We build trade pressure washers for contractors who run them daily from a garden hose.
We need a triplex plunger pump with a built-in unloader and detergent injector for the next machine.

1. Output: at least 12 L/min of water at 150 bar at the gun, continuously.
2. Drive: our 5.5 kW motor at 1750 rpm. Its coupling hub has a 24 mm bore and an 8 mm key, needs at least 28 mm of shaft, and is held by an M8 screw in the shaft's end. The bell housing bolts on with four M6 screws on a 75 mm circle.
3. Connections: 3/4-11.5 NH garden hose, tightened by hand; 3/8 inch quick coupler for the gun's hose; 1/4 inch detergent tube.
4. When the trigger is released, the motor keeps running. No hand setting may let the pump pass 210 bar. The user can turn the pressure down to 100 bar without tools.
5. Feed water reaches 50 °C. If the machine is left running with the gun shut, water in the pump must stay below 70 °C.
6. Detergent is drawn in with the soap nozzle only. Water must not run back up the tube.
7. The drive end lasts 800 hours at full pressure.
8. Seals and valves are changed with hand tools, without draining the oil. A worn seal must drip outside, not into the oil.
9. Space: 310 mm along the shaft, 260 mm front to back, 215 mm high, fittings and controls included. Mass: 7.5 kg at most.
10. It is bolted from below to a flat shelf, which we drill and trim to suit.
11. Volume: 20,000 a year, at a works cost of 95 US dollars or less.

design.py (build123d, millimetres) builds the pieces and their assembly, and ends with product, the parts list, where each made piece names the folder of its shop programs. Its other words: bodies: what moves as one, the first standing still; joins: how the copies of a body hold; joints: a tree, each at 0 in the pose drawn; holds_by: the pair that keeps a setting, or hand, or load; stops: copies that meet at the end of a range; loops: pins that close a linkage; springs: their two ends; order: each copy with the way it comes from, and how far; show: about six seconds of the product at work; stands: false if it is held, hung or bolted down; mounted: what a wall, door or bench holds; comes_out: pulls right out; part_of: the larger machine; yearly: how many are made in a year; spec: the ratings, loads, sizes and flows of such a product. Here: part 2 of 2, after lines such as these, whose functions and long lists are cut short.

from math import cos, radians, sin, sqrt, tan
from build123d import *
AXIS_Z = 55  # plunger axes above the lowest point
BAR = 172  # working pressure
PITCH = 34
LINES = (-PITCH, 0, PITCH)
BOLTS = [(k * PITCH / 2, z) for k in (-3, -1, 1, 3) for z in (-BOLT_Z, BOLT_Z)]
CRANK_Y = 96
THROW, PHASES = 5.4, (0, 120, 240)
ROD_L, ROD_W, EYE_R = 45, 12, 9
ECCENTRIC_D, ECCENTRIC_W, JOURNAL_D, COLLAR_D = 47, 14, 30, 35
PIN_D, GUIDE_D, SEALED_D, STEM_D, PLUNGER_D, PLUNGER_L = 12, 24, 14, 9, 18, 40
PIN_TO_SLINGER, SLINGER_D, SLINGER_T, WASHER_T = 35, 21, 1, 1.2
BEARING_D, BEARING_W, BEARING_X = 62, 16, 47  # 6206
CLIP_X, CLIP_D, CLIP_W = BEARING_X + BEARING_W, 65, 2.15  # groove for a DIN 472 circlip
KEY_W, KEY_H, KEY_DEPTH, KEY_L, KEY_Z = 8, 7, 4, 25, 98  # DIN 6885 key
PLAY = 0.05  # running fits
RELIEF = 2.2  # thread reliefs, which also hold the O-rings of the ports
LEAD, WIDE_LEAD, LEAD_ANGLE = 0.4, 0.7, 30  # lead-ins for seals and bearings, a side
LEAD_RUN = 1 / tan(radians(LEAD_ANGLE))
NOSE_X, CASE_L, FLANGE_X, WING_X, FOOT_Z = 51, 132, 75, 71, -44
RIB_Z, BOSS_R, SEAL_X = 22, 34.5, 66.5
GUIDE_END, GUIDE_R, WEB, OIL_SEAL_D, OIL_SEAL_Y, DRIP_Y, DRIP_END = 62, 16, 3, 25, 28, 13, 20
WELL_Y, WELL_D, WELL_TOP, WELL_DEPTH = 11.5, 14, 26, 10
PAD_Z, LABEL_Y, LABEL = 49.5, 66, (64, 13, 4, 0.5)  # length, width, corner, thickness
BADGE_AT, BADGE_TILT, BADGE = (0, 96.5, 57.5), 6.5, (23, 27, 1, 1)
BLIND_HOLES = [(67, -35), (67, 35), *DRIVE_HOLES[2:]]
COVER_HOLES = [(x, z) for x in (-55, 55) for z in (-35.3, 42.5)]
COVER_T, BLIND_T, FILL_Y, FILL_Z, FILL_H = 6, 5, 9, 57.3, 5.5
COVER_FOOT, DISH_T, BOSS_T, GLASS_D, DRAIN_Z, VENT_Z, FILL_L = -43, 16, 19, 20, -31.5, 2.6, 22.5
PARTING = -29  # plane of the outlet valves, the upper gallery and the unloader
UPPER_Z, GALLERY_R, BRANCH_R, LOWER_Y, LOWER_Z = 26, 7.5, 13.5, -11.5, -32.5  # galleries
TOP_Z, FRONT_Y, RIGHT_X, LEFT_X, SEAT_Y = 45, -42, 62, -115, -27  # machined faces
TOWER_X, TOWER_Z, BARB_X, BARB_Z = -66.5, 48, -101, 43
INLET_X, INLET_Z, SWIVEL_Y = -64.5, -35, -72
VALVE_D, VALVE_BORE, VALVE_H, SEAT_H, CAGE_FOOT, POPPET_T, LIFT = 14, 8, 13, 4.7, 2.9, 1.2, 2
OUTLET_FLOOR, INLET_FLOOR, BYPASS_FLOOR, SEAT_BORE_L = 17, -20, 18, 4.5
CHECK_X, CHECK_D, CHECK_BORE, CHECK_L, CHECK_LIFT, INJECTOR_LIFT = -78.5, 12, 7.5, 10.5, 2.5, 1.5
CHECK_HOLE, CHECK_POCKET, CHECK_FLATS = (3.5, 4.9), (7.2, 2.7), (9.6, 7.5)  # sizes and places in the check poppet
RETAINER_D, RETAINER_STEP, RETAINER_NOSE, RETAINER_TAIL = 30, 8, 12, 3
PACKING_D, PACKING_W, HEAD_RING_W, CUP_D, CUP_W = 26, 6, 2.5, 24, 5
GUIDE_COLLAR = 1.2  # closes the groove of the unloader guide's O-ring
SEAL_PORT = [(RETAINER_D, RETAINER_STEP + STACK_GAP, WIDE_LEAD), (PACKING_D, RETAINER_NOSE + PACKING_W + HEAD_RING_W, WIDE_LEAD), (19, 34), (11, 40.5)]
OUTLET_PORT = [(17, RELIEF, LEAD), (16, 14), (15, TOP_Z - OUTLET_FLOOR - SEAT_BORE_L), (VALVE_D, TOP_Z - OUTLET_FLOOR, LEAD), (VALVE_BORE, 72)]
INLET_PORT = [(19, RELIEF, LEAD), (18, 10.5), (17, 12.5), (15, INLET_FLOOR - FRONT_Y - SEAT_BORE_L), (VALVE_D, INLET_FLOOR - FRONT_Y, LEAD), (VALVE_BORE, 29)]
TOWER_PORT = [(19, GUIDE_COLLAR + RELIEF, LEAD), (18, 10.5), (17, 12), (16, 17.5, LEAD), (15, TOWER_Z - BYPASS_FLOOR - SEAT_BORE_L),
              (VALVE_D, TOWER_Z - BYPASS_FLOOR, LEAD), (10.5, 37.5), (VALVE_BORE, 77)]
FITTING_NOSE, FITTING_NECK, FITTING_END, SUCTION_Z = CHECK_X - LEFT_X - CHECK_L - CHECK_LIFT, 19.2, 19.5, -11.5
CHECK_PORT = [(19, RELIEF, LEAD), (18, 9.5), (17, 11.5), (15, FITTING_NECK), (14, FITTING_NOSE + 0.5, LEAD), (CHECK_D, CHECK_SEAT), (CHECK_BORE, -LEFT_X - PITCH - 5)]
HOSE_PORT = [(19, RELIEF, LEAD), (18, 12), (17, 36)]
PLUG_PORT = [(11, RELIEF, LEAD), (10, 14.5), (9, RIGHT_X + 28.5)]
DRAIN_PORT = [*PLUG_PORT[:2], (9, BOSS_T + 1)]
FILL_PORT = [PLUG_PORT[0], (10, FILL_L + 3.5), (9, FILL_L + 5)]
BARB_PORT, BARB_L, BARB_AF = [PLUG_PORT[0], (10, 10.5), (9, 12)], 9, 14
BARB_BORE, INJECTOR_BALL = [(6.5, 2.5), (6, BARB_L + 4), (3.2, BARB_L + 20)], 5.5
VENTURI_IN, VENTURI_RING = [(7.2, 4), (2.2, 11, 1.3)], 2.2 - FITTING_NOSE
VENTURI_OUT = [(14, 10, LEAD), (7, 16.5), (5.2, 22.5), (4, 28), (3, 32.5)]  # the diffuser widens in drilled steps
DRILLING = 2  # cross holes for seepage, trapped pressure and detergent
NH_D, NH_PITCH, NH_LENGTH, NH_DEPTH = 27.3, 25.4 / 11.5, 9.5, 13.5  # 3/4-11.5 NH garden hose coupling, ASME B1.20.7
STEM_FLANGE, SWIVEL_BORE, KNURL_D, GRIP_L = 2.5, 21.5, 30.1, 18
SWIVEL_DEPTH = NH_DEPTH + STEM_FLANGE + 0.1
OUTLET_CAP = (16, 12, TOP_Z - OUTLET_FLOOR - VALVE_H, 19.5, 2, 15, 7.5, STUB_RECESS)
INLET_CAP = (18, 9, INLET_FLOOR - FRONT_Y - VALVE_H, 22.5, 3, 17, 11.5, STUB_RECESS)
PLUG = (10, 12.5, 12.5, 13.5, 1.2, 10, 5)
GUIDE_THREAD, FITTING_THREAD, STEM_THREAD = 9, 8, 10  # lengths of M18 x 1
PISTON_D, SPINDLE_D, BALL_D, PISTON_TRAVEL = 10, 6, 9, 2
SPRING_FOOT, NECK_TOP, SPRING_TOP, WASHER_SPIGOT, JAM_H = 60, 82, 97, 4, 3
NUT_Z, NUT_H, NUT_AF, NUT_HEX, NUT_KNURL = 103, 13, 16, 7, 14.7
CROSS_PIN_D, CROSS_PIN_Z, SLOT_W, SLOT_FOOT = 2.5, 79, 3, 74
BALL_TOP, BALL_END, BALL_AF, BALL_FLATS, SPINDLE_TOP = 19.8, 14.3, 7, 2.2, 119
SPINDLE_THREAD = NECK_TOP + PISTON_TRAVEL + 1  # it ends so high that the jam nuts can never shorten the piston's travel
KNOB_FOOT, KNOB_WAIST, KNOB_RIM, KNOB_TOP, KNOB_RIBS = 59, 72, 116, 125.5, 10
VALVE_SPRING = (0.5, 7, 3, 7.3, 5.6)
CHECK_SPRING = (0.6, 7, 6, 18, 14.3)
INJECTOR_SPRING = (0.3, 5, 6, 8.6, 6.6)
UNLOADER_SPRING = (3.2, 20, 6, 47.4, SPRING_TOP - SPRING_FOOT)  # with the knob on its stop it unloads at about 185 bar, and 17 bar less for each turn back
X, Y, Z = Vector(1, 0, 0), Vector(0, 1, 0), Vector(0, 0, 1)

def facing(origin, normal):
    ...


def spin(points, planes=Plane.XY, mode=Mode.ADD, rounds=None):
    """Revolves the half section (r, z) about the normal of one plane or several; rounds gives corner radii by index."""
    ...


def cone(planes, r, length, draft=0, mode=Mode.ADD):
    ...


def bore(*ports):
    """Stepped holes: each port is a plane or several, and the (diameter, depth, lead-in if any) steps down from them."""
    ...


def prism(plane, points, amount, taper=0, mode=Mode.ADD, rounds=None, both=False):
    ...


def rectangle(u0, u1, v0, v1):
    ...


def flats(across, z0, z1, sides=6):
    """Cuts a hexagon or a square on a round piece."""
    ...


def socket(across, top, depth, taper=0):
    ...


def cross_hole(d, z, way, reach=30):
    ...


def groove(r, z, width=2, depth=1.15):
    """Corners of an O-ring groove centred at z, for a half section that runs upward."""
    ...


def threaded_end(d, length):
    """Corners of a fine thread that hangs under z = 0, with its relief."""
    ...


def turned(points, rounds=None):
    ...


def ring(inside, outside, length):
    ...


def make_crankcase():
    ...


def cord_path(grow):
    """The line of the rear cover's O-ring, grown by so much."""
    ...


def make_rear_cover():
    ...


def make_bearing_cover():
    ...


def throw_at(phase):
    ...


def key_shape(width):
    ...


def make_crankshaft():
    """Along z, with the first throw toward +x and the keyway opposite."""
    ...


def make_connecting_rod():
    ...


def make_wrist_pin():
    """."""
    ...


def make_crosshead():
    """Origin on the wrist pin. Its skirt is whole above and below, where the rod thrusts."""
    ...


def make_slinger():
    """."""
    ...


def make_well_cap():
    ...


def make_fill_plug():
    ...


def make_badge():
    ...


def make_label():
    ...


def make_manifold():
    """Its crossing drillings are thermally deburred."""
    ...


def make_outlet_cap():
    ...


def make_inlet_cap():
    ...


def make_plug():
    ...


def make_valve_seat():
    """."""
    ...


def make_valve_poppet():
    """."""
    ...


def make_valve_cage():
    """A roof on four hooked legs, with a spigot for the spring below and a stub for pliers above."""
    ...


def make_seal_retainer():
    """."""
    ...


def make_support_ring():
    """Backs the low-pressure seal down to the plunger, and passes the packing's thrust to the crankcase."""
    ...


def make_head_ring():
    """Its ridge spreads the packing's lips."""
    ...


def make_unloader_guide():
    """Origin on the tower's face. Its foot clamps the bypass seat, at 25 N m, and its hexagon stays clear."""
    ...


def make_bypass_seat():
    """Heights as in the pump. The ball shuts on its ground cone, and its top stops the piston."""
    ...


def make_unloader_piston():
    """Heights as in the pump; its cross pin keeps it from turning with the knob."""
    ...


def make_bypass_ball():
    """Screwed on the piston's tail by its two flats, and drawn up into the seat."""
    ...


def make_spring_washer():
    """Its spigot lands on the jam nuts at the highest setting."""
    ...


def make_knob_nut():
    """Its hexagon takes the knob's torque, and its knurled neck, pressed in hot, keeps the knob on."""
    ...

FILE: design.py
def make_knob():
    """Heights as in the pump."""
    seat = (NUT_KNURL - 0.1) / 2
    with BuildPart() as knob:
        spin([(17.8, KNOB_FOOT), (19.8, KNOB_FOOT), (21, KNOB_WAIST), (19.4, KNOB_RIM), (17.9, KNOB_RIM), (17.6, NUT_Z + 2.5), (11.9, NUT_Z + 2.5), (11.5, KNOB_TOP),
              (0, KNOB_TOP), (0, KNOB_TOP - 2.5), (seat - 0.2, KNOB_TOP - 2.5), (seat, NUT_Z + NUT_H), (seat, NUT_Z), (17.2, NUT_Z)], rounds={3: 0.6, 7: 1.5})
        socket(NUT_AF + 0.1, NUT_Z + NUT_HEX, NUT_HEX + 1, -0.7)
        with BuildPart(mode=Mode.PRIVATE) as fin:
            prism(Plane.XZ, [(10.5, NUT_Z + 2), (18.6, NUT_Z + 2), (18.6, KNOB_RIM), (17.5, KNOB_TOP - 1.2), (10.5, KNOB_TOP - 0.6)], 1, both=True, rounds={3: 5.5})
            prism(Plane.YZ, [(-0.85, NUT_Z), (0.85, NUT_Z), (0.5, KNOB_TOP), (-0.5, KNOB_TOP)], 20, mode=Mode.INTERSECT)
        with BuildPart(mode=Mode.PRIVATE) as long_rib:
            spin([(0, 0), (2, 0), (0.9, 39), (0, 39.5)], Plane((20.6, 0, KNOB_WAIST + 0.1), z_dir=(-0.05, 0, 1)))
            split(bisect_by=Plane.XY.offset(KNOB_WAIST + 0.5))
            extrude(long_rib.faces().sort_by(Axis.Z)[0], 0.5)
        with BuildPart(mode=Mode.PRIVATE) as short_rib:
            spin([(0, -12), (1, -12), (2, -0.5), (2, 2), (0, 2)], Plane((21.3, 0, KNOB_WAIST), z_dir=(0.2, 0, 1)), rounds={3: 1.9})
        with PolarLocations(0, KNOB_RIBS, 180 / KNOB_RIBS):
            add([fin.part, long_rib.part])
        with PolarLocations(0, KNOB_RIBS):
            add(short_rib.part)
    return knob.part


def make_check_poppet():
    """Origin on the edge of its seat. Water passes its four flats, and the ribs between them guide it."""
    r, lip = (CHECK_D - 0.1) / 2, CHECK_BORE / 2 + 0.3
    with BuildPart() as poppet:
        spin([(0, -1.2), (lip - 1.5, -1.2), (lip, 0.3), (3.3, 0.3), (3.3, 1.8), (4.7, 1.8), (r, 2.5), (r, CHECK_L - 0.2), (r - 0.2, CHECK_L), (0, CHECK_L)])
        flats(CHECK_FLATS[0], 0, CHECK_FLATS[1], 4)
        cone(Plane.XY.offset(CHECK_POCKET[1]), CHECK_POCKET[0] / 2, CHECK_L, mode=Mode.SUBTRACT)
        for way in (X, Y):
            cross_hole(*CHECK_HOLE, way)
    return poppet.part


def make_outlet_fitting():
    """Holds the check poppet and the venturi, and ends in M22 x 1.5 with its 14 mm socket."""
    nose = -FITTING_NOSE
    with BuildPart() as fitting:
        spin([(0, nose), (6.65, nose), (6.95, nose + 0.3), *groove(6.95, VENTURI_RING), (6.95, -FITTING_NECK), (6, -FITTING_NECK), (6, -FITTING_THREAD), *threaded_end(18, FITTING_THREAD),
              (10.8, 0), (12.2, 0.8), (12.2, 7.7), (10.8, 8.5), (9.9, 8.5), (9.9, 11.65), (11, 11.65), (11, FITTING_END - 1), (10, FITTING_END), (0, FITTING_END)])
        flats(22, 0, 8.5)
        bore((facing((0, 0, nose), -Z), VENTURI_IN), (Plane.XY.offset(FITTING_END), VENTURI_OUT))
        cone(facing((0, 0, SUCTION_Z), -Y), DRILLING / 2, 7, mode=Mode.SUBTRACT)
    return fitting.part


def make_barb():
    """For 1/4 inch tube. Its chamber holds the O-ring seat, ball and spring of the detergent's check valve."""
    teeth = [point for z in (9.5, 12.5, 15.5) for point in ((3.1, z - 0.6), (3.7, z))]
    r = BARB_AF / 2 - 0.1
    with BuildPart() as barb:
        spin([(0, -BARB_L), *threaded_end(10, BARB_L), (r, 0), (r, 1), (7.6, 1.5), (7.6, 6), (r, 6.5), (3.1, 6.5), *teeth, (3.7, 17.5), (2.8, 20), (0, 20)])
        flats(BARB_AF, 1, 6.5)
        bore((facing((0, 0, -BARB_L), -Z), BARB_BORE))
    return barb.part


def make_spring_seat():
    """Pressed into the barb, it keeps ball and spring there."""
    r, length = (BARB_BORE[0][0] + 0.03) / 2, BARB_BORE[0][1]
    return turned([(1.5, 0), (r, 0), (r, length - 0.3), (r - 0.1, length), (1.5, length)])


def make_inlet_stem():
    """Origin on the manifold's face."""
    top = FRONT_Y - SWIVEL_Y - NH_DEPTH
    with BuildPart() as stem:
        spin([(5.1, -STEM_THREAD), *threaded_end(18, STEM_THREAD), (10.7, 0), (10.7, top - STEM_FLANGE), (12, top - STEM_FLANGE), (12, top), (5.1, top)])
        socket(10, top, 12)
    return stem.part


def make_swivel_nut():
    """Origin on its mouth; takes a 3/4-11.5 NH garden hose."""
    bore_r, relief = SWIVEL_BORE / 2, NH_D / 2 + 0.2
    return turned([(bore_r, -26), (12.5, -26), (13, -25.5), (13, -GRIP_L), (KNURL_D / 2, -GRIP_L), (KNURL_D / 2, 0), (NH_D / 2, 0), (NH_D / 2, -NH_LENGTH),
                   (relief, -NH_LENGTH), (relief, -SWIVEL_DEPTH), (bore_r, -SWIVEL_DEPTH)])


def make_grip():
    with BuildPart() as grip:
        spin([(KNURL_D / 2, -GRIP_L), (20, -GRIP_L), (19.6, -0.2), (KNURL_D / 2, -0.2)], rounds={2: 1})
        with PolarLocations(30, 6, 30):
            with Locations((0, 0, -9)):
                Cone(12.3, 12.7, 20, mode=Mode.SUBTRACT)
    return grip.part


def coil(sizes):
    wire, outer, *_, fitted = sizes
    return ring(outer - 2 * wire, outer, fitted)


def make_valve_spring():
    return coil(VALVE_SPRING)


def make_check_spring():
    return coil(CHECK_SPRING)


def make_injector_spring():
    return coil(INJECTOR_SPRING)


def make_unloader_spring():
    return coil(UNLOADER_SPRING)


# Bought parts

def o_ring(inside, cord):
    return Torus((inside + cord) / 2, cord / 2)


def cap_screw(d, length, head, key):
    with BuildPart() as screw:
        spin([(0, -length), (d / 2 - 0.6, -length), (d / 2, 0.6 - length), (d / 2, 0), (head / 2, 0), (head / 2, 0.9 * d), (0.45 * head, d), (0, d)])
        socket(key, d, 0.55 * d)
    return screw.part


def make_plunger_screw():
    """Its flange is wider than the plunger's bore, so it clamps the washer on the ceramic."""
    with BuildPart() as screw:
        spin([(0, -12), (2, -12), (2.5, -11.5), (2.5, 0), (5.9, 0), (5.9, 1), (4.5, 1.6), (4.5, 5), (3.9, 5.4), (0, 5.4)])
        flats(8, 1.6, 5.4)
    return screw.part


def make_plunger():
    """Chamfered in front for the seals, and inside for the rod's O-ring."""
    r, hole = PLUNGER_D / 2, STEM_D / 2
    return turned([(hole, 0), (r - 0.3, 0), (r, 0.6), (r, PLUNGER_L), (hole + LEAD, PLUNGER_L), (hole, PLUNGER_L - LEAD * LEAD_RUN)])


def lip_seal(inside, outside, width):
    """Open toward -z."""
    r, rim = inside / 2, outside / 2
    return turned([(r - 0.2, 0.5), (r + 0.9, 0), (r + 1.2, width / 2), (rim - 1.2, width / 2), (rim - 0.9, 0), (rim + 0.1, 0), (rim + 0.1, width), (r + 0.1, width)])


def make_shaft_seal():
    with BuildPart() as seal:
        spin([(14.8, 1), (17, 0), (18, 4), (29, 4), (29, 0), (31.1, 0), (31.1, 8), (18, 8), (17.5, 6), (15.1, 6)], rounds={6: 0.8})
        for radius, start in ((27, 0), (21.5, 22.5)):
            with PolarLocations(radius, 8, start):
                with Locations((0, 0, 8)):
                    Cylinder(1.3, 2, mode=Mode.SUBTRACT)
    return seal.part


def make_inner_ring():
    return turned([(JOURNAL_D / 2, 0), (20, 0), *groove(20, BEARING_W / 2, 6, 1.7), (20, BEARING_W), (JOURNAL_D / 2, BEARING_W)])

def make_outer_ring():
    r, bore_r = BEARING_D / 2, 20 + PLAY
    return turned([(r, 0), (26.5, 0), (26.5, 0.5), (bore_r, 0.5), *groove(bore_r, BEARING_W / 2, 6 - PLAY, 1.7), (bore_r, BEARING_W - 0.5), (26.5, BEARING_W - 0.5), (26.5, BEARING_W), (r, BEARING_W)])

def make_circlip():
    """Without its lugs."""
    with BuildPart() as clip:
        spin(rectangle(27.5, CLIP_D / 2, 0, 2))
        prism(Plane.XY, rectangle(0, CLIP_D, -7, 7), 2, mode=Mode.SUBTRACT)
    return clip.part


def make_packing():
    return turned([(8.8, 0), (10, 0), (10.7, 1.5), (11.3, 1.5), (12, 0), (13.2, 0), (13, PACKING_W), (9, PACKING_W)])


def make_cover_cord():
    with BuildPart() as cord:
        with BuildSketch():
            add(cord_path(1))
            add(cord_path(-1), mode=Mode.SUBTRACT)
        extrude(amount=1, both=True)
        fillet([e for e in cord.edges() if abs(e.center().Z) > 0.9], 0.9)
    return cord.part


def make_jam_nut():
    with BuildPart() as nut:
        spin([(3, 0), (5, 0), (5.8, 0.6), (5.8, JAM_H - 0.6), (5, JAM_H), (3, JAM_H)])
        flats(10, 0, JAM_H)
    return nut.part


def make_sight_glass():
    with BuildPart() as glass:
        spin([(0, -7), (10, -7), (10, 0), (13.5, 0), (13.5, 6), (12, 7), (8, 7), (8, 5), (0, 5)])
        flats(24, 1.5, 7)
    return glass.part


def make_thermal_valve():
    with BuildPart() as valve:
        spin([(0, -9), (6.58, -9), (6.58, 5), (6.9, 5), (6.9, 10), (8, 10.7), (8, 16.3), (6.9, 17), (6.9, 33.5), (6.4, 34), (2.5, 34), (2.5, 36), (4.3, 36), (4.3, 38), (3.8, 38.5), (0, 38.5)])
        flats(14, 10, 17)
    return valve.part


def make_coupler_body():
    with BuildPart() as body:
        spin([(11, 0.5), (13.3, 0.5), (15.3, 1.6), (15.3, 9.4), (13.3, 10.5), (13.3, 15.5), (11.5, 16.5), (11.5, 17), (10.5, 17), (10.5, 38), (11.3, 38), (11.3, 39.5),
              (7.5, 39.5), (7.5, 20), (3.5, 20), (3.5, 2), (6.95, 2), *groove(6.95, 6, 2.65, 1.55), (6.95, 11), (11, 11)])
        flats(27, 0, 10.5)
        flats(24, 10.5, 16.5)
    return body.part


def make_coupler_sleeve():
    return turned([(10.55, 21), (12.6, 21), (13.6, 22), (13.6, 26), (13.1, 27), (13.1, 33), (13.6, 34), (13.6, 39), (12.8, 40), (11.4, 40), (11.4, 38), (10.55, 38)])


def make_screen_washer():
    return turned([(7.25, 0), (14, 0), (14, 3), (7.25, 3), (7.25, 1.6), (10, 1.6), (10, 1.3), (7.25, 1.3)])


def make_screen():
    """A wire gauze."""
    with BuildPart() as screen:
        spin([(6.95, 1.3), (10, 1.3), (10, 1.6), (7.25, 1.6), (7.25, 14.5), (0, 14.5), (0, 14.2), (6.95, 14.2)], rounds={4: 7, 7: 6.7})
        with Locations(*[at for at in GridLocations(1.3, 1.3, 10, 10).locations if at.position.length < 6.2]):
            Box(0.9, 0.9, 30, mode=Mode.SUBTRACT)
    return screen.part


def place(x, y, z, way=Z):
    return Location(facing((x, y, z + AXIS_Z), way))


def point(x, y, z):
    return [x, y, z + AXIS_Z]


def crank_train(phase):
    """The eccentric's y and z, and the wrist pin's y."""
    ahead, down = throw_at(phase)
    return CRANK_Y - ahead, -down, CRANK_Y - ahead - sqrt(ROD_L**2 - down**2)


TRAINS = [(x, *crank_train(phase)) for x, phase in zip(LINES, PHASES)]
CHAMBER_FLOOR, CHAMBER_ROOF = [BARB_Z - BARB_L + depth for _, depth in BARB_BORE[:2]]
BALL_Z = CHAMBER_ROOF - sqrt(INJECTOR_BALL**2 - BARB_BORE[2][0] ** 2) / 2  # as the hose's pressure seats it
SLEEVE_FRONT = -PIN_TO_SLINGER - SLINGER_T - PLUNGER_L

if __name__ == "__main__":
    home = place(0, 0, 0)
    rear = place(0, CASE_L, 0, Y)
    blind = place(-FLANGE_X, CRANK_Y, 0, -X)
    fill = place(0, CASE_L + FILL_Y, FILL_Z)
    crank = place(0, CRANK_Y, 0, X) * Rot(Z=180)
    plugs = [place(RIGHT_X, PARTING, UPPER_Z, X), place(0, CASE_L + BOSS_T, DRAIN_Z, Y)]
    bearings = [place(x, CRANK_Y, 0, X) for x in (-BEARING_X - BEARING_W, BEARING_X)]
    rods = [Location(Plane(point(x, y, z), x_dir=(0, pin - y, -z), z_dir=X)) for x, y, z, pin in TRAINS]
    heads = [place(x, pin, 0, Y) for x, _, _, pin in TRAINS]
    glands = [place(x, 0, 0, Y) for x in LINES]
    valves = [place(x, INLET_FLOOR, LOWER_Z, -Y) for x in LINES] + [place(x, PARTING, OUTLET_FLOOR) for x in LINES]
    tops = [place(x, PARTING, TOP_Z) for x in LINES]
    fronts = [place(x, FRONT_Y, LOWER_Z, -Y) for x in LINES]
    tower, guide = place(TOWER_X, PARTING, 0), place(TOWER_X, PARTING, TOWER_Z)
    check, outlet = place(CHECK_X, PARTING, UPPER_Z, -X), place(LEFT_X, PARTING, UPPER_Z, -X)
    inlet, swivel = place(INLET_X, FRONT_Y, INLET_Z, -Y), place(INLET_X, SWIVEL_Y, INLET_Z, -Y)
    barb = place(BARB_X, PARTING, BARB_Z)
    neck, flip = Pos(Z=-RELIEF / 2), Rot(X=180)

    def copies(piece, places, shift=Pos()):
        return [at * shift * piece for at in places]

    assembly = Compound(children=[
        home * make_crankcase(),  # Crankcase-1
        rear * make_rear_cover(),  # Rear cover-1
        rear * Pos(Z=0.8) * Rot(Z=180) * make_cover_cord(),  # Rear cover O-ring-1
        blind * make_bearing_cover(),  # Bearing cover-1
        blind * Pos(Z=-5) * o_ring(59, 2),  # Bearing cover O-ring-1
        *copies(cap_screw(6, 25, 10, 5), [place(x, CASE_L + COVER_T, z, Y) for x, z in COVER_HOLES] + [place(-FLANGE_X - BLIND_T, y, z, -X) for y, z in BLIND_HOLES]),  # Cover screw
        place(0, CASE_L + BOSS_T, 0, Y) * make_sight_glass(),  # Sight glass-1
        fill * make_fill_plug(),  # Fill plug-1
        *copies(make_plug(), plugs),  # Plug
        *copies(o_ring(8, 1.5), plugs + [fill], neck),  # Plug O-ring
        place(*BADGE_AT) * Rot(X=BADGE_TILT) * Pos(Z=-1) * make_badge(),  # Badge-1
        place(0, LABEL_Y, PAD_Z - 0.5) * make_label(),  # Label-1
        *copies(make_well_cap(), [place(x, WELL_Y, WELL_TOP) for x in LINES]),  # Well cap
        crank * make_crankshaft(),  # Crankshaft-1
        crank * key_shape(KEY_W),  # Key-1
        *copies(make_inner_ring(), bearings),  # Bearing inner ring
        *copies(make_outer_ring(), bearings),  # Bearing outer ring
        place(CLIP_X, CRANK_Y, 0, X) * make_circlip(),  # Circlip-1
        place(SEAL_X, CRANK_Y, 0, X) * make_shaft_seal(),  # Shaft seal-1
        *copies(make_connecting_rod(), rods),  # Connecting rod
        *copies(make_wrist_pin(), heads, Rot(Y=90)),  # Wrist pin
        *copies(make_crosshead(), heads),  # Crosshead
        *copies(lip_seal(SEALED_D, OIL_SEAL_D, 5), glands, Pos(Z=OIL_SEAL_Y) * flip),  # Rod oil seal
        *copies(make_slinger(), heads, Pos(Z=-PIN_TO_SLINGER - SLINGER_T)),  # Slinger
        *copies(o_ring(6.5, 1.5), heads, Pos(Z=-42)),  # Rod O-ring
        *copies(make_plunger(), heads, Pos(Z=SLEEVE_FRONT)),  # Plunger
        *copies(ring(5.3, 15, WASHER_T), heads, Pos(Z=SLEEVE_FRONT) * flip),  # Plunger washer
        *copies(make_plunger_screw(), heads, Pos(Z=SLEEVE_FRONT - WASHER_T) * flip),  # Plunger screw
        home * make_manifold(),  # Manifold-1
        *copies(cap_screw(6, 40, 10, 5), [place(x, SEAT_Y, z, -Y) for x, z in BOLTS]),  # Manifold screw
        *copies(make_head_ring(), glands, Pos(Z=-SEAL_PORT[1][1])),  # Head ring
        *copies(make_packing(), glands, Pos(Z=-RETAINER_NOSE - PACKING_W)),  # Packing
        *copies(make_seal_retainer(), glands),  # Seal retainer
        *copies(o_ring(27, 1.5), glands, Pos(Z=-3.4)),  # Retainer O-ring
        *copies(lip_seal(PLUNGER_D, CUP_D, CUP_W), glands, Pos(Z=RETAINER_TAIL - CUP_W)),  # Low-pressure seal
        *copies(make_support_ring(), glands, Pos(Z=RETAINER_TAIL)),  # Support ring
        *copies(make_valve_seat(), valves),  # Valve seat
        *copies(o_ring(11, 1.5), [at * Pos(Z=0.95) for at in valves] + [tower * Pos(Z=BYPASS_FLOOR + 2)]),  # Seat O-ring
        *copies(make_valve_poppet(), valves, Pos(Z=SEAT_H)),  # Valve poppet
        *copies(make_valve_spring(), valves, Pos(Z=SEAT_H + POPPET_T)),  # Valve spring
        *copies(make_valve_cage(), valves),  # Valve cage
        *copies(make_outlet_cap(), tops, Rot(Z=-10)),  # Outlet cap
        *copies(o_ring(14, 1.5), tops, neck),  # Outlet cap O-ring
        *copies(make_inlet_cap(), fronts),  # Inlet cap
        *copies(o_ring(16, 1.5), fronts + [guide * Pos(Z=-GUIDE_COLLAR), outlet, inlet], neck),  # Port O-ring
        guide * make_unloader_guide(),  # Unloader guide-1
        guide * Pos(Z=-14.6) * o_ring(13, 1.5),  # Guide O-ring-1
        tower * make_unloader_piston(),  # Unloader piston-1
        tower * Pos(Z=33.7) * o_ring(7.5, 1.5),  # Piston O-ring-1
        tower * Pos(Z=48) * o_ring(4.2, 1),  # Spindle O-ring-1
        tower * Pos(0, 6, CROSS_PIN_Z) * Rot(X=90) * ring(1.5, CROSS_PIN_D, 12),  # Cross pin-1
        tower * make_bypass_seat(),  # Bypass seat-1
        tower * make_bypass_ball(),  # Bypass ball-1
        *copies(make_jam_nut(), [tower * Pos(Z=SPRING_TOP - WASHER_SPIGOT - n * JAM_H) for n in (2, 1)]),  # Jam nut
        tower * Pos(Z=SPRING_FOOT) * make_unloader_spring(),  # Unloader spring-1
        tower * Pos(Z=SPRING_TOP) * make_spring_washer(),  # Spring washer-1
        tower * Pos(Z=SPRING_TOP + 2) * ring(6.1, 19, 4),  # Thrust bearing-1
        tower * Rot(Z=-5) * Pos(Z=NUT_Z) * make_knob_nut(),  # Knob nut-1
        tower * Rot(Z=-5) * make_knob(),  # Knob-1
        check * make_check_poppet(),  # Check poppet-1
        check * Pos(Z=1.05) * o_ring(6.5, 1.5),  # Check O-ring-1
        check * Pos(Z=CHECK_POCKET[1]) * make_check_spring(),  # Check spring-1
        outlet * make_outlet_fitting(),  # Outlet fitting-1
        outlet * Pos(Z=VENTURI_RING) * o_ring(11, 1.5),  # Venturi O-ring-1
        outlet * Pos(Z=8.5) * make_coupler_body(),  # Coupler body-1
        outlet * Pos(Z=14.5) * o_ring(10, 2),  # Coupler O-ring-1
        outlet * Pos(Z=8.5) * make_coupler_sleeve(),  # Coupler sleeve-1
        barb * make_barb(),  # Barb-1
        barb * neck * o_ring(8, 1.5),  # Barb O-ring-1
        place(BARB_X, PARTING, CHAMBER_ROOF - 0.5) * o_ring(4.2, 1),  # Injector O-ring-1
        place(BARB_X, PARTING, BALL_Z) * Sphere(INJECTOR_BALL / 2),  # Injector ball-1
        place(BARB_X, PARTING, CHAMBER_FLOOR) * make_injector_spring(),  # Injector spring-1
        barb * Pos(Z=-BARB_L) * make_spring_seat(),  # Spring seat-1
        inlet * make_inlet_stem(),  # Inlet stem-1
        swivel * make_swivel_nut(),  # Swivel nut-1
        swivel * Rot(Z=12) * make_grip(),  # Grip-1
        swivel * Pos(Z=-NH_DEPTH) * make_screen_washer(),  # Hose washer-1
        swivel * Pos(Z=-NH_DEPTH) * make_screen(),  # Screen-1
        place(RIGHT_X, LOWER_Y, LOWER_Z, X) * make_thermal_valve(),  # Thermal valve-1
    ])


def made(name, material, finish, **more):
    return {name: {"folder": name.lower().replace(" ", "_"), "material": material, "finish": finish, **more}}


def bought(name, what, finish, material, **more):
    return {name: {"bought": what, "finish": finish, "material": material, **more}}


def o_rings(sizes):
    return {f"{name} O-ring": {"bought": f"ORING {size}", "material": "rubber NBR", "finish": "black rubber"} for name, size in sizes.items()}


def thread(male, d, pitch, start, end):
    return {"male": male, "d": d, "pitch": pitch, "from": list(start), "to": list(end)}


def male(d, pitch, z0, z1):
    return thread(True, d, pitch, Z * z0, Z * z1)


def female(d, pitch, z0, z1):
    return thread(False, d, pitch, Z * z0, Z * z1)


def port_thread(at, way, port, pitch=1):
    start, (d, end) = port[0][1], port[1]
    return thread(False, d, pitch, Vector(at) - way * start, Vector(at) - way * end)


def each(name, count=3, first=1):
    return [f"{name}-{n}" for n in range(first, first + count)]


def put(names, way, travel=40, **more):
    return {"put": [names] if isinstance(names, str) else names, "from": list(way), "travel": travel, **more}


def group(name, first, *steps):
    return {"group": name, "steps": [{"put": [first]}, *steps]}


def slide(name, on, moves, at, way, travel, **more):
    return {"name": name, "type": "slide", "on": on, "moves": moves, "at": at, "axis": list(way), "range": [0, travel], **more}


def spring(name, start, way, sizes, first, second):
    return {"copy": name, "from": [first, start], "to": [second, list(Vector(start) + way * sizes[4])]}


CAST, BRASS, STAINLESS, PISTON_STEEL = "aluminium A380", "brass C360", "stainless steel 303", "stainless steel 420"
PAINT = "#4b4b47 paint"
VALVES = [(Vector(point(x, INLET_FLOOR, LOWER_Z)), -Y) for x in LINES] + [(Vector(point(x, PARTING, OUTLET_FLOOR)), Z) for x in LINES]
THREE = (1, 2, 3)


def valve_steps(n):
    way = VALVES[n - 1][1]
    parts = [put(f"Valve {part}-{n}", way) for part in ("poppet", "spring", "cage")]
    return [group(f"cartridge {n}", f"Valve seat-{n}", *parts, put(f"Seat O-ring-{n}", -way, 30)), put(f"@cartridge {n}", way)]


def train_steps(n):
    return [group(f"rod {n}", f"Crosshead-{n}", put(f"Connecting rod-{n}", Y), put(f"Wrist pin-{n}", X, 25)), put(f"@rod {n}", Y, 190)]


def sealed(name, ring_name, way, travel=40):
    return [group(name.lower(), name, put(ring_name, -way, 30)), put("@" + name.lower(), way, travel)]


product = {
    "name": "Triplex plunger pump with unloader",
    "yearly": 20000,
    "pieces": {
        **made("Crankcase", CAST, PAINT),
        **made("Rear cover", CAST, PAINT, threads=[port_thread((0, -FILL_Z, FILL_Y), -Y, FILL_PORT), port_thread((0, -DRAIN_Z, BOSS_T), Z, DRAIN_PORT)]),
        **made("Bearing cover", CAST, PAINT),
        **made("Crankshaft", "alloy steel 42CrMo4", "steel"),
        **made("Connecting rod", CAST, "aluminium"),
        **made("Wrist pin", "bearing steel 100Cr6", "steel"),
        **made("Crosshead", STAINLESS, "stainless steel"),
        **made("Slinger", "copper", "copper"),
        **made("Well cap", "rubber NBR", "black rubber"),
        **made("Fill plug", "PA6", "#f0281e plastic", threads=[male(10, 1, -RELIEF, -FILL_L)]),
        **made("Badge", "aluminium 5052-H32", "aluminium"),
        **made("Label", "PET", "#1c1e22 plastic"),
        **made("Manifold", "brass CW617N", "brass", threads=[
            *[port_thread((x, PARTING, TOP_Z), Z, OUTLET_PORT) for x in LINES], *[port_thread((x, FRONT_Y, LOWER_Z), -Y, INLET_PORT) for x in LINES],
            port_thread((TOWER_X, PARTING, TOWER_Z), Z, TOWER_PORT), port_thread((BARB_X, PARTING, BARB_Z), Z, BARB_PORT),
            port_thread((INLET_X, FRONT_Y, INLET_Z), -Y, HOSE_PORT), port_thread((RIGHT_X, PARTING, UPPER_Z), X, PLUG_PORT),
            port_thread((LEFT_X, PARTING, UPPER_Z), -X, CHECK_PORT)]),
        **made("Outlet cap", BRASS, "brass", threads=[male(16, 1, -RELIEF, -OUTLET_CAP[1])]),
        **made("Inlet cap", BRASS, "brass", threads=[male(18, 1, -RELIEF, -INLET_CAP[1])]),
        **made("Plug", BRASS, "brass", threads=[male(10, 1, -RELIEF, -PLUG[1])]),
        **made("Valve seat", STAINLESS, "stainless steel"),
        **made("Valve poppet", "stainless steel 304", "stainless steel"),
        **made("Valve cage", "acetal (POM)", "white plastic"),
        **made("Seal retainer", BRASS, "brass"),
        **made("Support ring", "brass C260", "brass"),
        **made("Head ring", "acetal (POM)", "white plastic"),
        **made("Unloader guide", BRASS, "brass", threads=[male(18, 1, -GUIDE_COLLAR - RELIEF, -GUIDE_THREAD)]),
        # The piston's bar is bought hardened and tempered, with a yield of 650 MPa
        **made("Unloader piston", PISTON_STEEL, "stainless steel", threads=[male(4, 0.7, BALL_END, BALL_TOP - 1.3), male(6, 1, SPINDLE_THREAD, SPINDLE_TOP)]),
        **made("Bypass seat", PISTON_STEEL, "stainless steel"),
        **made("Bypass ball", PISTON_STEEL, "stainless steel", threads=[female(4, 0.7, BALL_END, BALL_TOP)]),
        **made("Spring washer", BRASS, "brass"),

        **made("Knob nut", BRASS, "brass", threads=[female(6, 1, 0, NUT_H)]),
        **made("Knob", "PA6-GF30", "black plastic"),
        **made("Check poppet", BRASS, "brass"),

        **made("Outlet fitting", BRASS, "brass", threads=[male(18, 1, -RELIEF, -FITTING_THREAD), male(22, 1.5, 11.65, FITTING_END)]),
        **made("Barb", BRASS, "brass", threads=[male(10, 1, -RELIEF, -BARB_L)]),
        **made("Spring seat", BRASS, "brass"),
        **made("Inlet stem", BRASS, "brass", threads=[male(18, 1, -RELIEF, -STEM_THREAD)]),
        **made("Swivel nut", BRASS, "brass"),
        **made("Grip", "PP", "black plastic"),
        **made("Valve spring", "stainless steel 304", "stainless steel"),
        **made("Check spring", "stainless steel 304", "stainless steel"),
        **made("Injector spring", "stainless steel 304", "stainless steel"),
        **made("Unloader spring", "spring steel", "blackened steel"),
        **bought("Manifold screw", "ISO4762 M6x40", "stainless steel", "stainless steel 316"),  # A4-80, with anti-seize paste, tightened to 7.5 kN
        **bought("Cover screw", "ISO4762 M6x25", "stainless steel", "stainless steel 304"),  # A2-70, with anti-seize paste
        **bought("Jam nut", "ISO4035 M6", "brass", BRASS),  # brass neither rusts nor galls on the stainless spindle
        **bought("Plunger screw", "flange screw DIN 6921 M5 x 12, A2-70, with locking patch", "stainless steel", "stainless steel 304", threads=[male(5, 0.8, 0, -12)]),
        **bought("Key", "parallel key DIN 6885 A 8 x 7 x 25", "steel", "steel C45"),
        **bought("Cross pin", "spring pin ISO 8752 2.5 x 12", "stainless steel", "stainless steel 420"),
        **bought("Injector ball", "BALL 5.5", "stainless steel", "stainless steel 316"),
        # O-rings in the wet end are 90 Shore A, the injector's seat 70
        **o_rings({"Bearing cover": "59x2", "Plug": "8x1.5", "Rod": "6.5x1.5", "Retainer": "27x1.5", "Seat": "11x1.5", "Outlet cap": "14x1.5", "Port": "16x1.5",
                   "Guide": "13x1.5", "Piston": "7.5x1.5", "Spindle": "4.2x1", "Check": "6.5x1.5", "Venturi": "11x1.5", "Barb": "8x1.5", "Injector": "4.2x1", "Coupler": "10x2"}),
        **bought("Rear cover O-ring", "O-ring 112 x 2, laid in its groove", "black rubber", "rubber NBR"),
        **bought("Bearing inner ring", "ball bearing 6206, 30 x 62 x 16", "steel", "bearing steel 100Cr6"),
        **bought("Bearing outer ring", "ball bearing 6206, 30 x 62 x 16", "steel", "bearing steel 100Cr6", grams=130),
        **bought("Circlip", "circlip DIN 472 62 x 2", "blackened steel", "spring steel", flexible=True),
        **bought("Shaft seal", "radial shaft seal 30 x 62 x 8", "#4a4448 rubber", "rubber NBR"),
        **bought("Rod oil seal", "rod lip seal 14 x 25 x 5", "black rubber", "rubber NBR"),
        **bought("Low-pressure seal", "U-cup 18 x 24 x 5", "black rubber", "rubber NBR"),
        **bought("Packing", "fabric V-packing 18 x 26 x 6, 250 bar", "black rubber", "rubber NBR"),
        **bought("Plunger", "ground alumina plunger sleeve 18 x 9 x 40", "white plastic", "ceramic", grams=29),
        **bought("Plunger washer", "copper washer DIN 9021, 5.3 x 15 x 1.2", "copper", "copper"),
        **bought("Thrust bearing", "needle thrust bearing AXK 0619 with two washers", "steel", "bearing steel 100Cr6"),  # packed with waterproof grease
        **bought("Sight glass", "oil sight glass M20 x 1.5 with gasket", "clear", "PA6", threads=[male(20, 1.5, 0, -7)]),
        **bought("Thermal valve", "thermal relief valve R1/4, 63 C, sealed with PTFE tape", "#e8921a paint", BRASS, grams=40, threads=[male(13.16, 1.337, 0, -9)]),
        **bought("Coupler body", "quick coupler 3/8 inch, M22 x 1.5 female with 14 mm nose, 275 bar", "brass", BRASS, threads=[female(22, 1.5, 0.5, 11)]),
        **bought("Coupler sleeve", "quick coupler 3/8 inch, M22 x 1.5 female with 14 mm nose, 275 bar", "brass", BRASS),
        **bought("Hose washer", "garden hose filter washer 3/4 inch", "black rubber", "rubber EPDM"),
        **bought("Screen", "garden hose filter washer 3/4 inch", "stainless steel", "stainless steel 304"),
    },
    "bodies": {
        "frame": ["Crankcase-1"],
        "crank": ["Crankshaft-1", "Key-1", *each("Bearing inner ring", 2)],
        **{f"rod {n}": [f"Connecting rod-{n}"] for n in THREE},
        **{f"plunger {n}": [f"{name}-{n}" for name in ("Crosshead", "Wrist pin", "Slinger", "Rod O-ring", "Plunger", "Plunger washer", "Plunger screw")] for n in THREE},
        **{f"poppet {n}": [f"Valve poppet-{n}"] for n in range(1, 7)},
        "piston": ["Unloader piston-1", "Bypass ball-1", "Cross pin-1", "Piston O-ring-1", "Spindle O-ring-1", *each("Jam nut", 2)],
        "knob": ["Knob-1", "Knob nut-1", "Thrust bearing-1", "Spring washer-1"],
        "check": ["Check poppet-1", "Check O-ring-1"],
        "injector ball": ["Injector ball-1"],
        "swivel": ["Swivel nut-1", "Grip-1", "Hose washer-1", "Screen-1"],
        "sleeve": ["Coupler sleeve-1"],
    },
    "joins": [
        *[[f"Bearing inner ring-{n}", "Crankshaft-1", "press"] for n in (1, 2)],
        *[[name, "Crankcase-1", "press"] for name in ("Shaft seal-1", *each("Rod oil seal"), *each("Well cap"))],
        *[[f"Valve cage-{n}", f"Valve seat-{n}", "snap"] for n in range(1, 7)],
        *[[f"Wrist pin-{n}", f"Crosshead-{n}", "press"] for n in THREE],
        ["Key-1", "Crankshaft-1", "press"], ["Cross pin-1", "Unloader piston-1", "press"], ["Knob nut-1", "Knob-1", "press"], ["Spring seat-1", "Barb-1", "press"],
        ["Bypass ball-1", "Unloader piston-1", "glue"], ["Inlet stem-1", "Manifold-1", "glue"],  # thread locker
        ["Grip-1", "Swivel nut-1", "overmould"], ["Hose washer-1", "Swivel nut-1", "snap"],
        ["Badge-1", "Crankcase-1", "glue"], ["Label-1", "Crankcase-1", "glue"],
    ],
    "joints": [
        {"name": "crank", "type": "hinge", "on": "frame", "moves": "crank", "at": point(0, CRANK_Y, 0), "axis": list(X)},
        *[{"name": f"big end {n}", "type": "hinge", "on": "crank", "moves": f"rod {n}", "at": point(x, y, z), "axis": list(X)} for n, (x, y, z, _) in zip(THREE, TRAINS)],
        *[{"name": f"stroke {n}", "type": "slide", "on": "frame", "moves": f"plunger {n}", "at": point(x, pin, 0), "axis": list(Y),
           "range": [CRANK_Y - ROD_L - THROW - pin, CRANK_Y - ROD_L + THROW - pin]} for n, (x, _, _, pin) in zip(THREE, TRAINS)],
        *[slide(f"valve {n}", "frame", f"poppet {n}", list(at + way * SEAT_H), way, LIFT, holds_by="load") for n, (at, way) in enumerate(VALVES, 1)],
        slide("bypass", "frame", "piston", point(TOWER_X, PARTING, TOWER_Z), -Z, PISTON_TRAVEL, holds_by="load"),
        {"name": "knob", "type": "screw", "on": "piston", "moves": "knob", "at": point(TOWER_X, PARTING, NUT_Z), "axis": list(-Z), "pitch": 1,
         "range": [360 * (NUT_Z - SPINDLE_TOP), 0], "comes_out": True, "holds_by": ["Knob nut-1", "Unloader piston-1"]},  # the spring loads the dry thread, which locks itself
        slide("check", "frame", "check", point(CHECK_X, PARTING, UPPER_Z), -X, CHECK_LIFT, holds_by="load"),
        slide("injector", "frame", "injector ball", point(BARB_X, PARTING, BALL_Z), -Z, INJECTOR_LIFT, holds_by="load"),  # as far as a vacuum draws it against its spring
        {"name": "swivel", "type": "hinge", "on": "frame", "moves": "swivel", "at": point(INLET_X, SWIVEL_Y + 16, INLET_Z), "axis": list(Y)},
        slide("sleeve", "frame", "sleeve", point(LEFT_X - 40, PARTING, UPPER_Z), X, 4),  # the coupler's own spring returns it
    ],
    "loops": [{"between": [f"rod {n}", f"plunger {n}"], "at": point(x, pin, 0), "axis": list(X)} for n, (x, _, _, pin) in zip(THREE, TRAINS)],
    "stops": [
        *[{"joint": f"valve {n}", "at": at, "between": [f"Valve poppet-{n}", f"Valve {part}-{n}"]} for n in range(1, 7) for at, part in ((0, "seat"), (LIFT, "cage"))],
        {"joint": "bypass", "at": 0, "between": ["Bypass ball-1", "Bypass seat-1"]},
        {"joint": "bypass", "at": PISTON_TRAVEL, "between": ["Unloader piston-1", "Bypass seat-1"]},
        {"joint": "knob", "at": 0, "between": ["Spring washer-1", "Jam nut-2"]},
        {"joint": "check", "at": 0, "between": ["Check poppet-1", "Manifold-1"]},
        {"joint": "check", "at": CHECK_LIFT, "between": ["Check poppet-1", "Outlet fitting-1"]},
        {"joint": "injector", "at": 0, "between": ["Injector ball-1", "Barb-1"]},
    ],
    "springs": [
        *[spring(f"Valve spring-{n}", list(at + way * (SEAT_H + POPPET_T)), way, VALVE_SPRING, f"poppet {n}", "frame") for n, (at, way) in enumerate(VALVES, 1)],
        spring("Unloader spring-1", point(TOWER_X, PARTING, SPRING_FOOT), Z, UNLOADER_SPRING, "frame", "knob"),
        spring("Check spring-1", point(CHECK_X - CHECK_POCKET[1], PARTING, UPPER_Z), -X, CHECK_SPRING, "check", "frame"),
        spring("Injector spring-1", point(BARB_X, PARTING, CHAMBER_FLOOR), Z, INJECTOR_SPRING, "frame", "injector ball"),
    ],
    "order": [  # threaded pieces are screwed in along these ways, and O-rings are stretched over their lands
        {"put": ["Crankcase-1"]},
        *[step for n in THREE for step in train_steps(n)],
        group("shaft", "Crankshaft-1", put(["Bearing inner ring-1", "Bearing outer ring-1"], -X)),
        put("@shaft", -X, 200),  # it is threaded through the big ends, which are shifted from throw to throw
        put(["Bearing inner ring-2", "Bearing outer ring-2"], X, 70),  # pressed on by its inner ring, with an anvil on the shaft's blind end, so that no force passes the balls
        *sealed("Bearing cover-1", "Bearing cover O-ring-1", -X),
        put(each("Cover screw", 4, 5), -X),
        put("Circlip-1", X, 60),
        put("Shaft seal-1", X, 60),
        put("Key-1", Y, 10),
        *sealed("Rear cover-1", "Rear cover O-ring-1", Y),
        put(each("Cover screw", 4), Y),
        put("Sight glass-1", Y),
        *sealed("Plug-2", "Plug O-ring-2", Y),
        *sealed("Fill plug-1", "Plug O-ring-3", Z),
        *[put(each(name), -Y, 70) for name in ("Rod oil seal", "Slinger", "Rod O-ring", "Plunger", "Plunger washer", "Plunger screw", "Support ring")],
        put([*each("Well cap"), "Badge-1", "Label-1"], Z),
        group("head", "Manifold-1", put(each("Head ring"), Y), put(each("Packing"), Y),
              *[step for n in THREE for step in (group(f"gland {n}", f"Seal retainer-{n}", put(f"Retainer O-ring-{n}", -Y, 20), put(f"Low-pressure seal-{n}", Y, 20)), put(f"@gland {n}", Y))],
              *[step for n in range(1, 7) for step in valve_steps(n)],
              *[step for n in THREE for step in sealed(f"Inlet cap-{n}", f"Port O-ring-{n}", -Y) + sealed(f"Outlet cap-{n}", f"Outlet cap O-ring-{n}", Z)]),
        put("@head", -Y, 60),
        put(each("Manifold screw", 8), -Y, 60),
        group("unloader", "Unloader guide-1", put("Port O-ring-4", -Z), put("Guide O-ring-1", -Z),
              group("piston", "Unloader piston-1", put("Piston O-ring-1", -Z), put("Spindle O-ring-1", Z, 80)), put("@piston", -Z, 110),
              put("Cross pin-1", Y, 20), put("Bypass seat-1", -Z), put("Seat O-ring-7", -Z), put("Bypass ball-1", -Z)),
        put("@unloader", Z, 50),
        *[put(name, Z, 70) for name in ("Jam nut-1", "Jam nut-2", "Unloader spring-1", "Spring washer-1", "Thrust bearing-1")],
        group("knob", "Knob-1", put("Knob nut-1", -Z, 70)),
        put("@knob", Z, 70),
        *sealed("Check poppet-1", "Check O-ring-1", -X, 50),
        put("Check spring-1", -X, 50),
        group("outlet", "Outlet fitting-1", put("Port O-ring-5", X), put("Venturi O-ring-1", X)),
        put("@outlet", -X),
        {"group": "coupler", "steps": [{"put": ["Coupler body-1", "Coupler sleeve-1"]}, put("Coupler O-ring-1", X, 20)]},
        put("@coupler", -X),
        group("injector", "Barb-1", *[put(f"{name}-1", -Z) for name in ("Injector O-ring", "Injector ball", "Injector spring", "Spring seat", "Barb O-ring")]),
        put("@injector", Z),
        group("inlet", "Swivel nut-1", put("Grip-1", Y), put("Inlet stem-1", -Y, 50), put("Port O-ring-6", Y)),
        put("@inlet", -Y),
        put(["Hose washer-1", "Screen-1"], -Y),
        *sealed("Plug-1", "Plug O-ring-1", X),
        put("Thermal valve-1", X),
    ],
    "show": [
        {"move": {"swivel": 180, "sleeve": 4}, "seconds": 0.7},
        {"move": {"sleeve": 0}, "seconds": 0.3},
        {"move": {"crank": 1080, "check": CHECK_LIFT}, "seconds": 3, "steady": True},
        {"move": {"crank": 1440, "knob": -720}, "seconds": 1, "steady": True},
        {"move": {"crank": 1800, "knob": 0}, "seconds": 1, "steady": True},
        {"move": {"crank": 1980, "check": 0, "bypass": PISTON_TRAVEL}, "seconds": 0.5, "steady": True},
    ],
    "spec": {
        "mates": [["Crankcase-1", "PCD 75"], ["Outlet fitting-1", "M22x1.5"]],  # the user meets the 3/8 inch coupler on that thread, the 3/4-11.5 NH inlet and the keyed shaft
        "loads": [{"in": "Manifold-1", "bar": BAR}, {"joint": "crank", "newton_metres": 24}],
        "work": [{"drive": "crank", "by": "motor", "out": "stroke 2", "travel": 2 * THROW, "newtons": 4400, "rated": 30000}],  # a 5.5 kW motor
        # Delivery, bypass, and the way from the hose to the detergent barb, which its ball shuts; the valves open in turn, not all at once
        "flows": [{"of": "water", "bar": BAR, "in": point(INLET_X, SWIVEL_Y + SWIVEL_DEPTH, INLET_Z), "out": point(LEFT_X - 30, PARTING, UPPER_Z), "bore": 2,
                   "open": {**{f"valve {n}": LIFT for n in range(1, 7)}, "check": CHECK_LIFT}, "shut": {f"valve {n}": 0 for n in range(1, 7)}},
                  {"of": "water", "bar": BAR, "in": point(-1.5 * PITCH, PARTING, UPPER_Z), "out": point(INLET_X, SWIVEL_Y + SWIVEL_DEPTH, INLET_Z), "bore": 1,
                   "open": {"bypass": PISTON_TRAVEL}, "shut": {"bypass": 0}},
                  {"of": "water", "bar": BAR, "in": point(LEFT_X - 30, PARTING, UPPER_Z), "out": point(BARB_X, PARTING, BARB_Z + 18),
                   "open": {"injector": INJECTOR_LIFT}, "shut": {"injector": 0}}],
    },
    "stands": False,
    "mounted": ["Crankcase-1"],
    "part_of": "pressure washer",
}
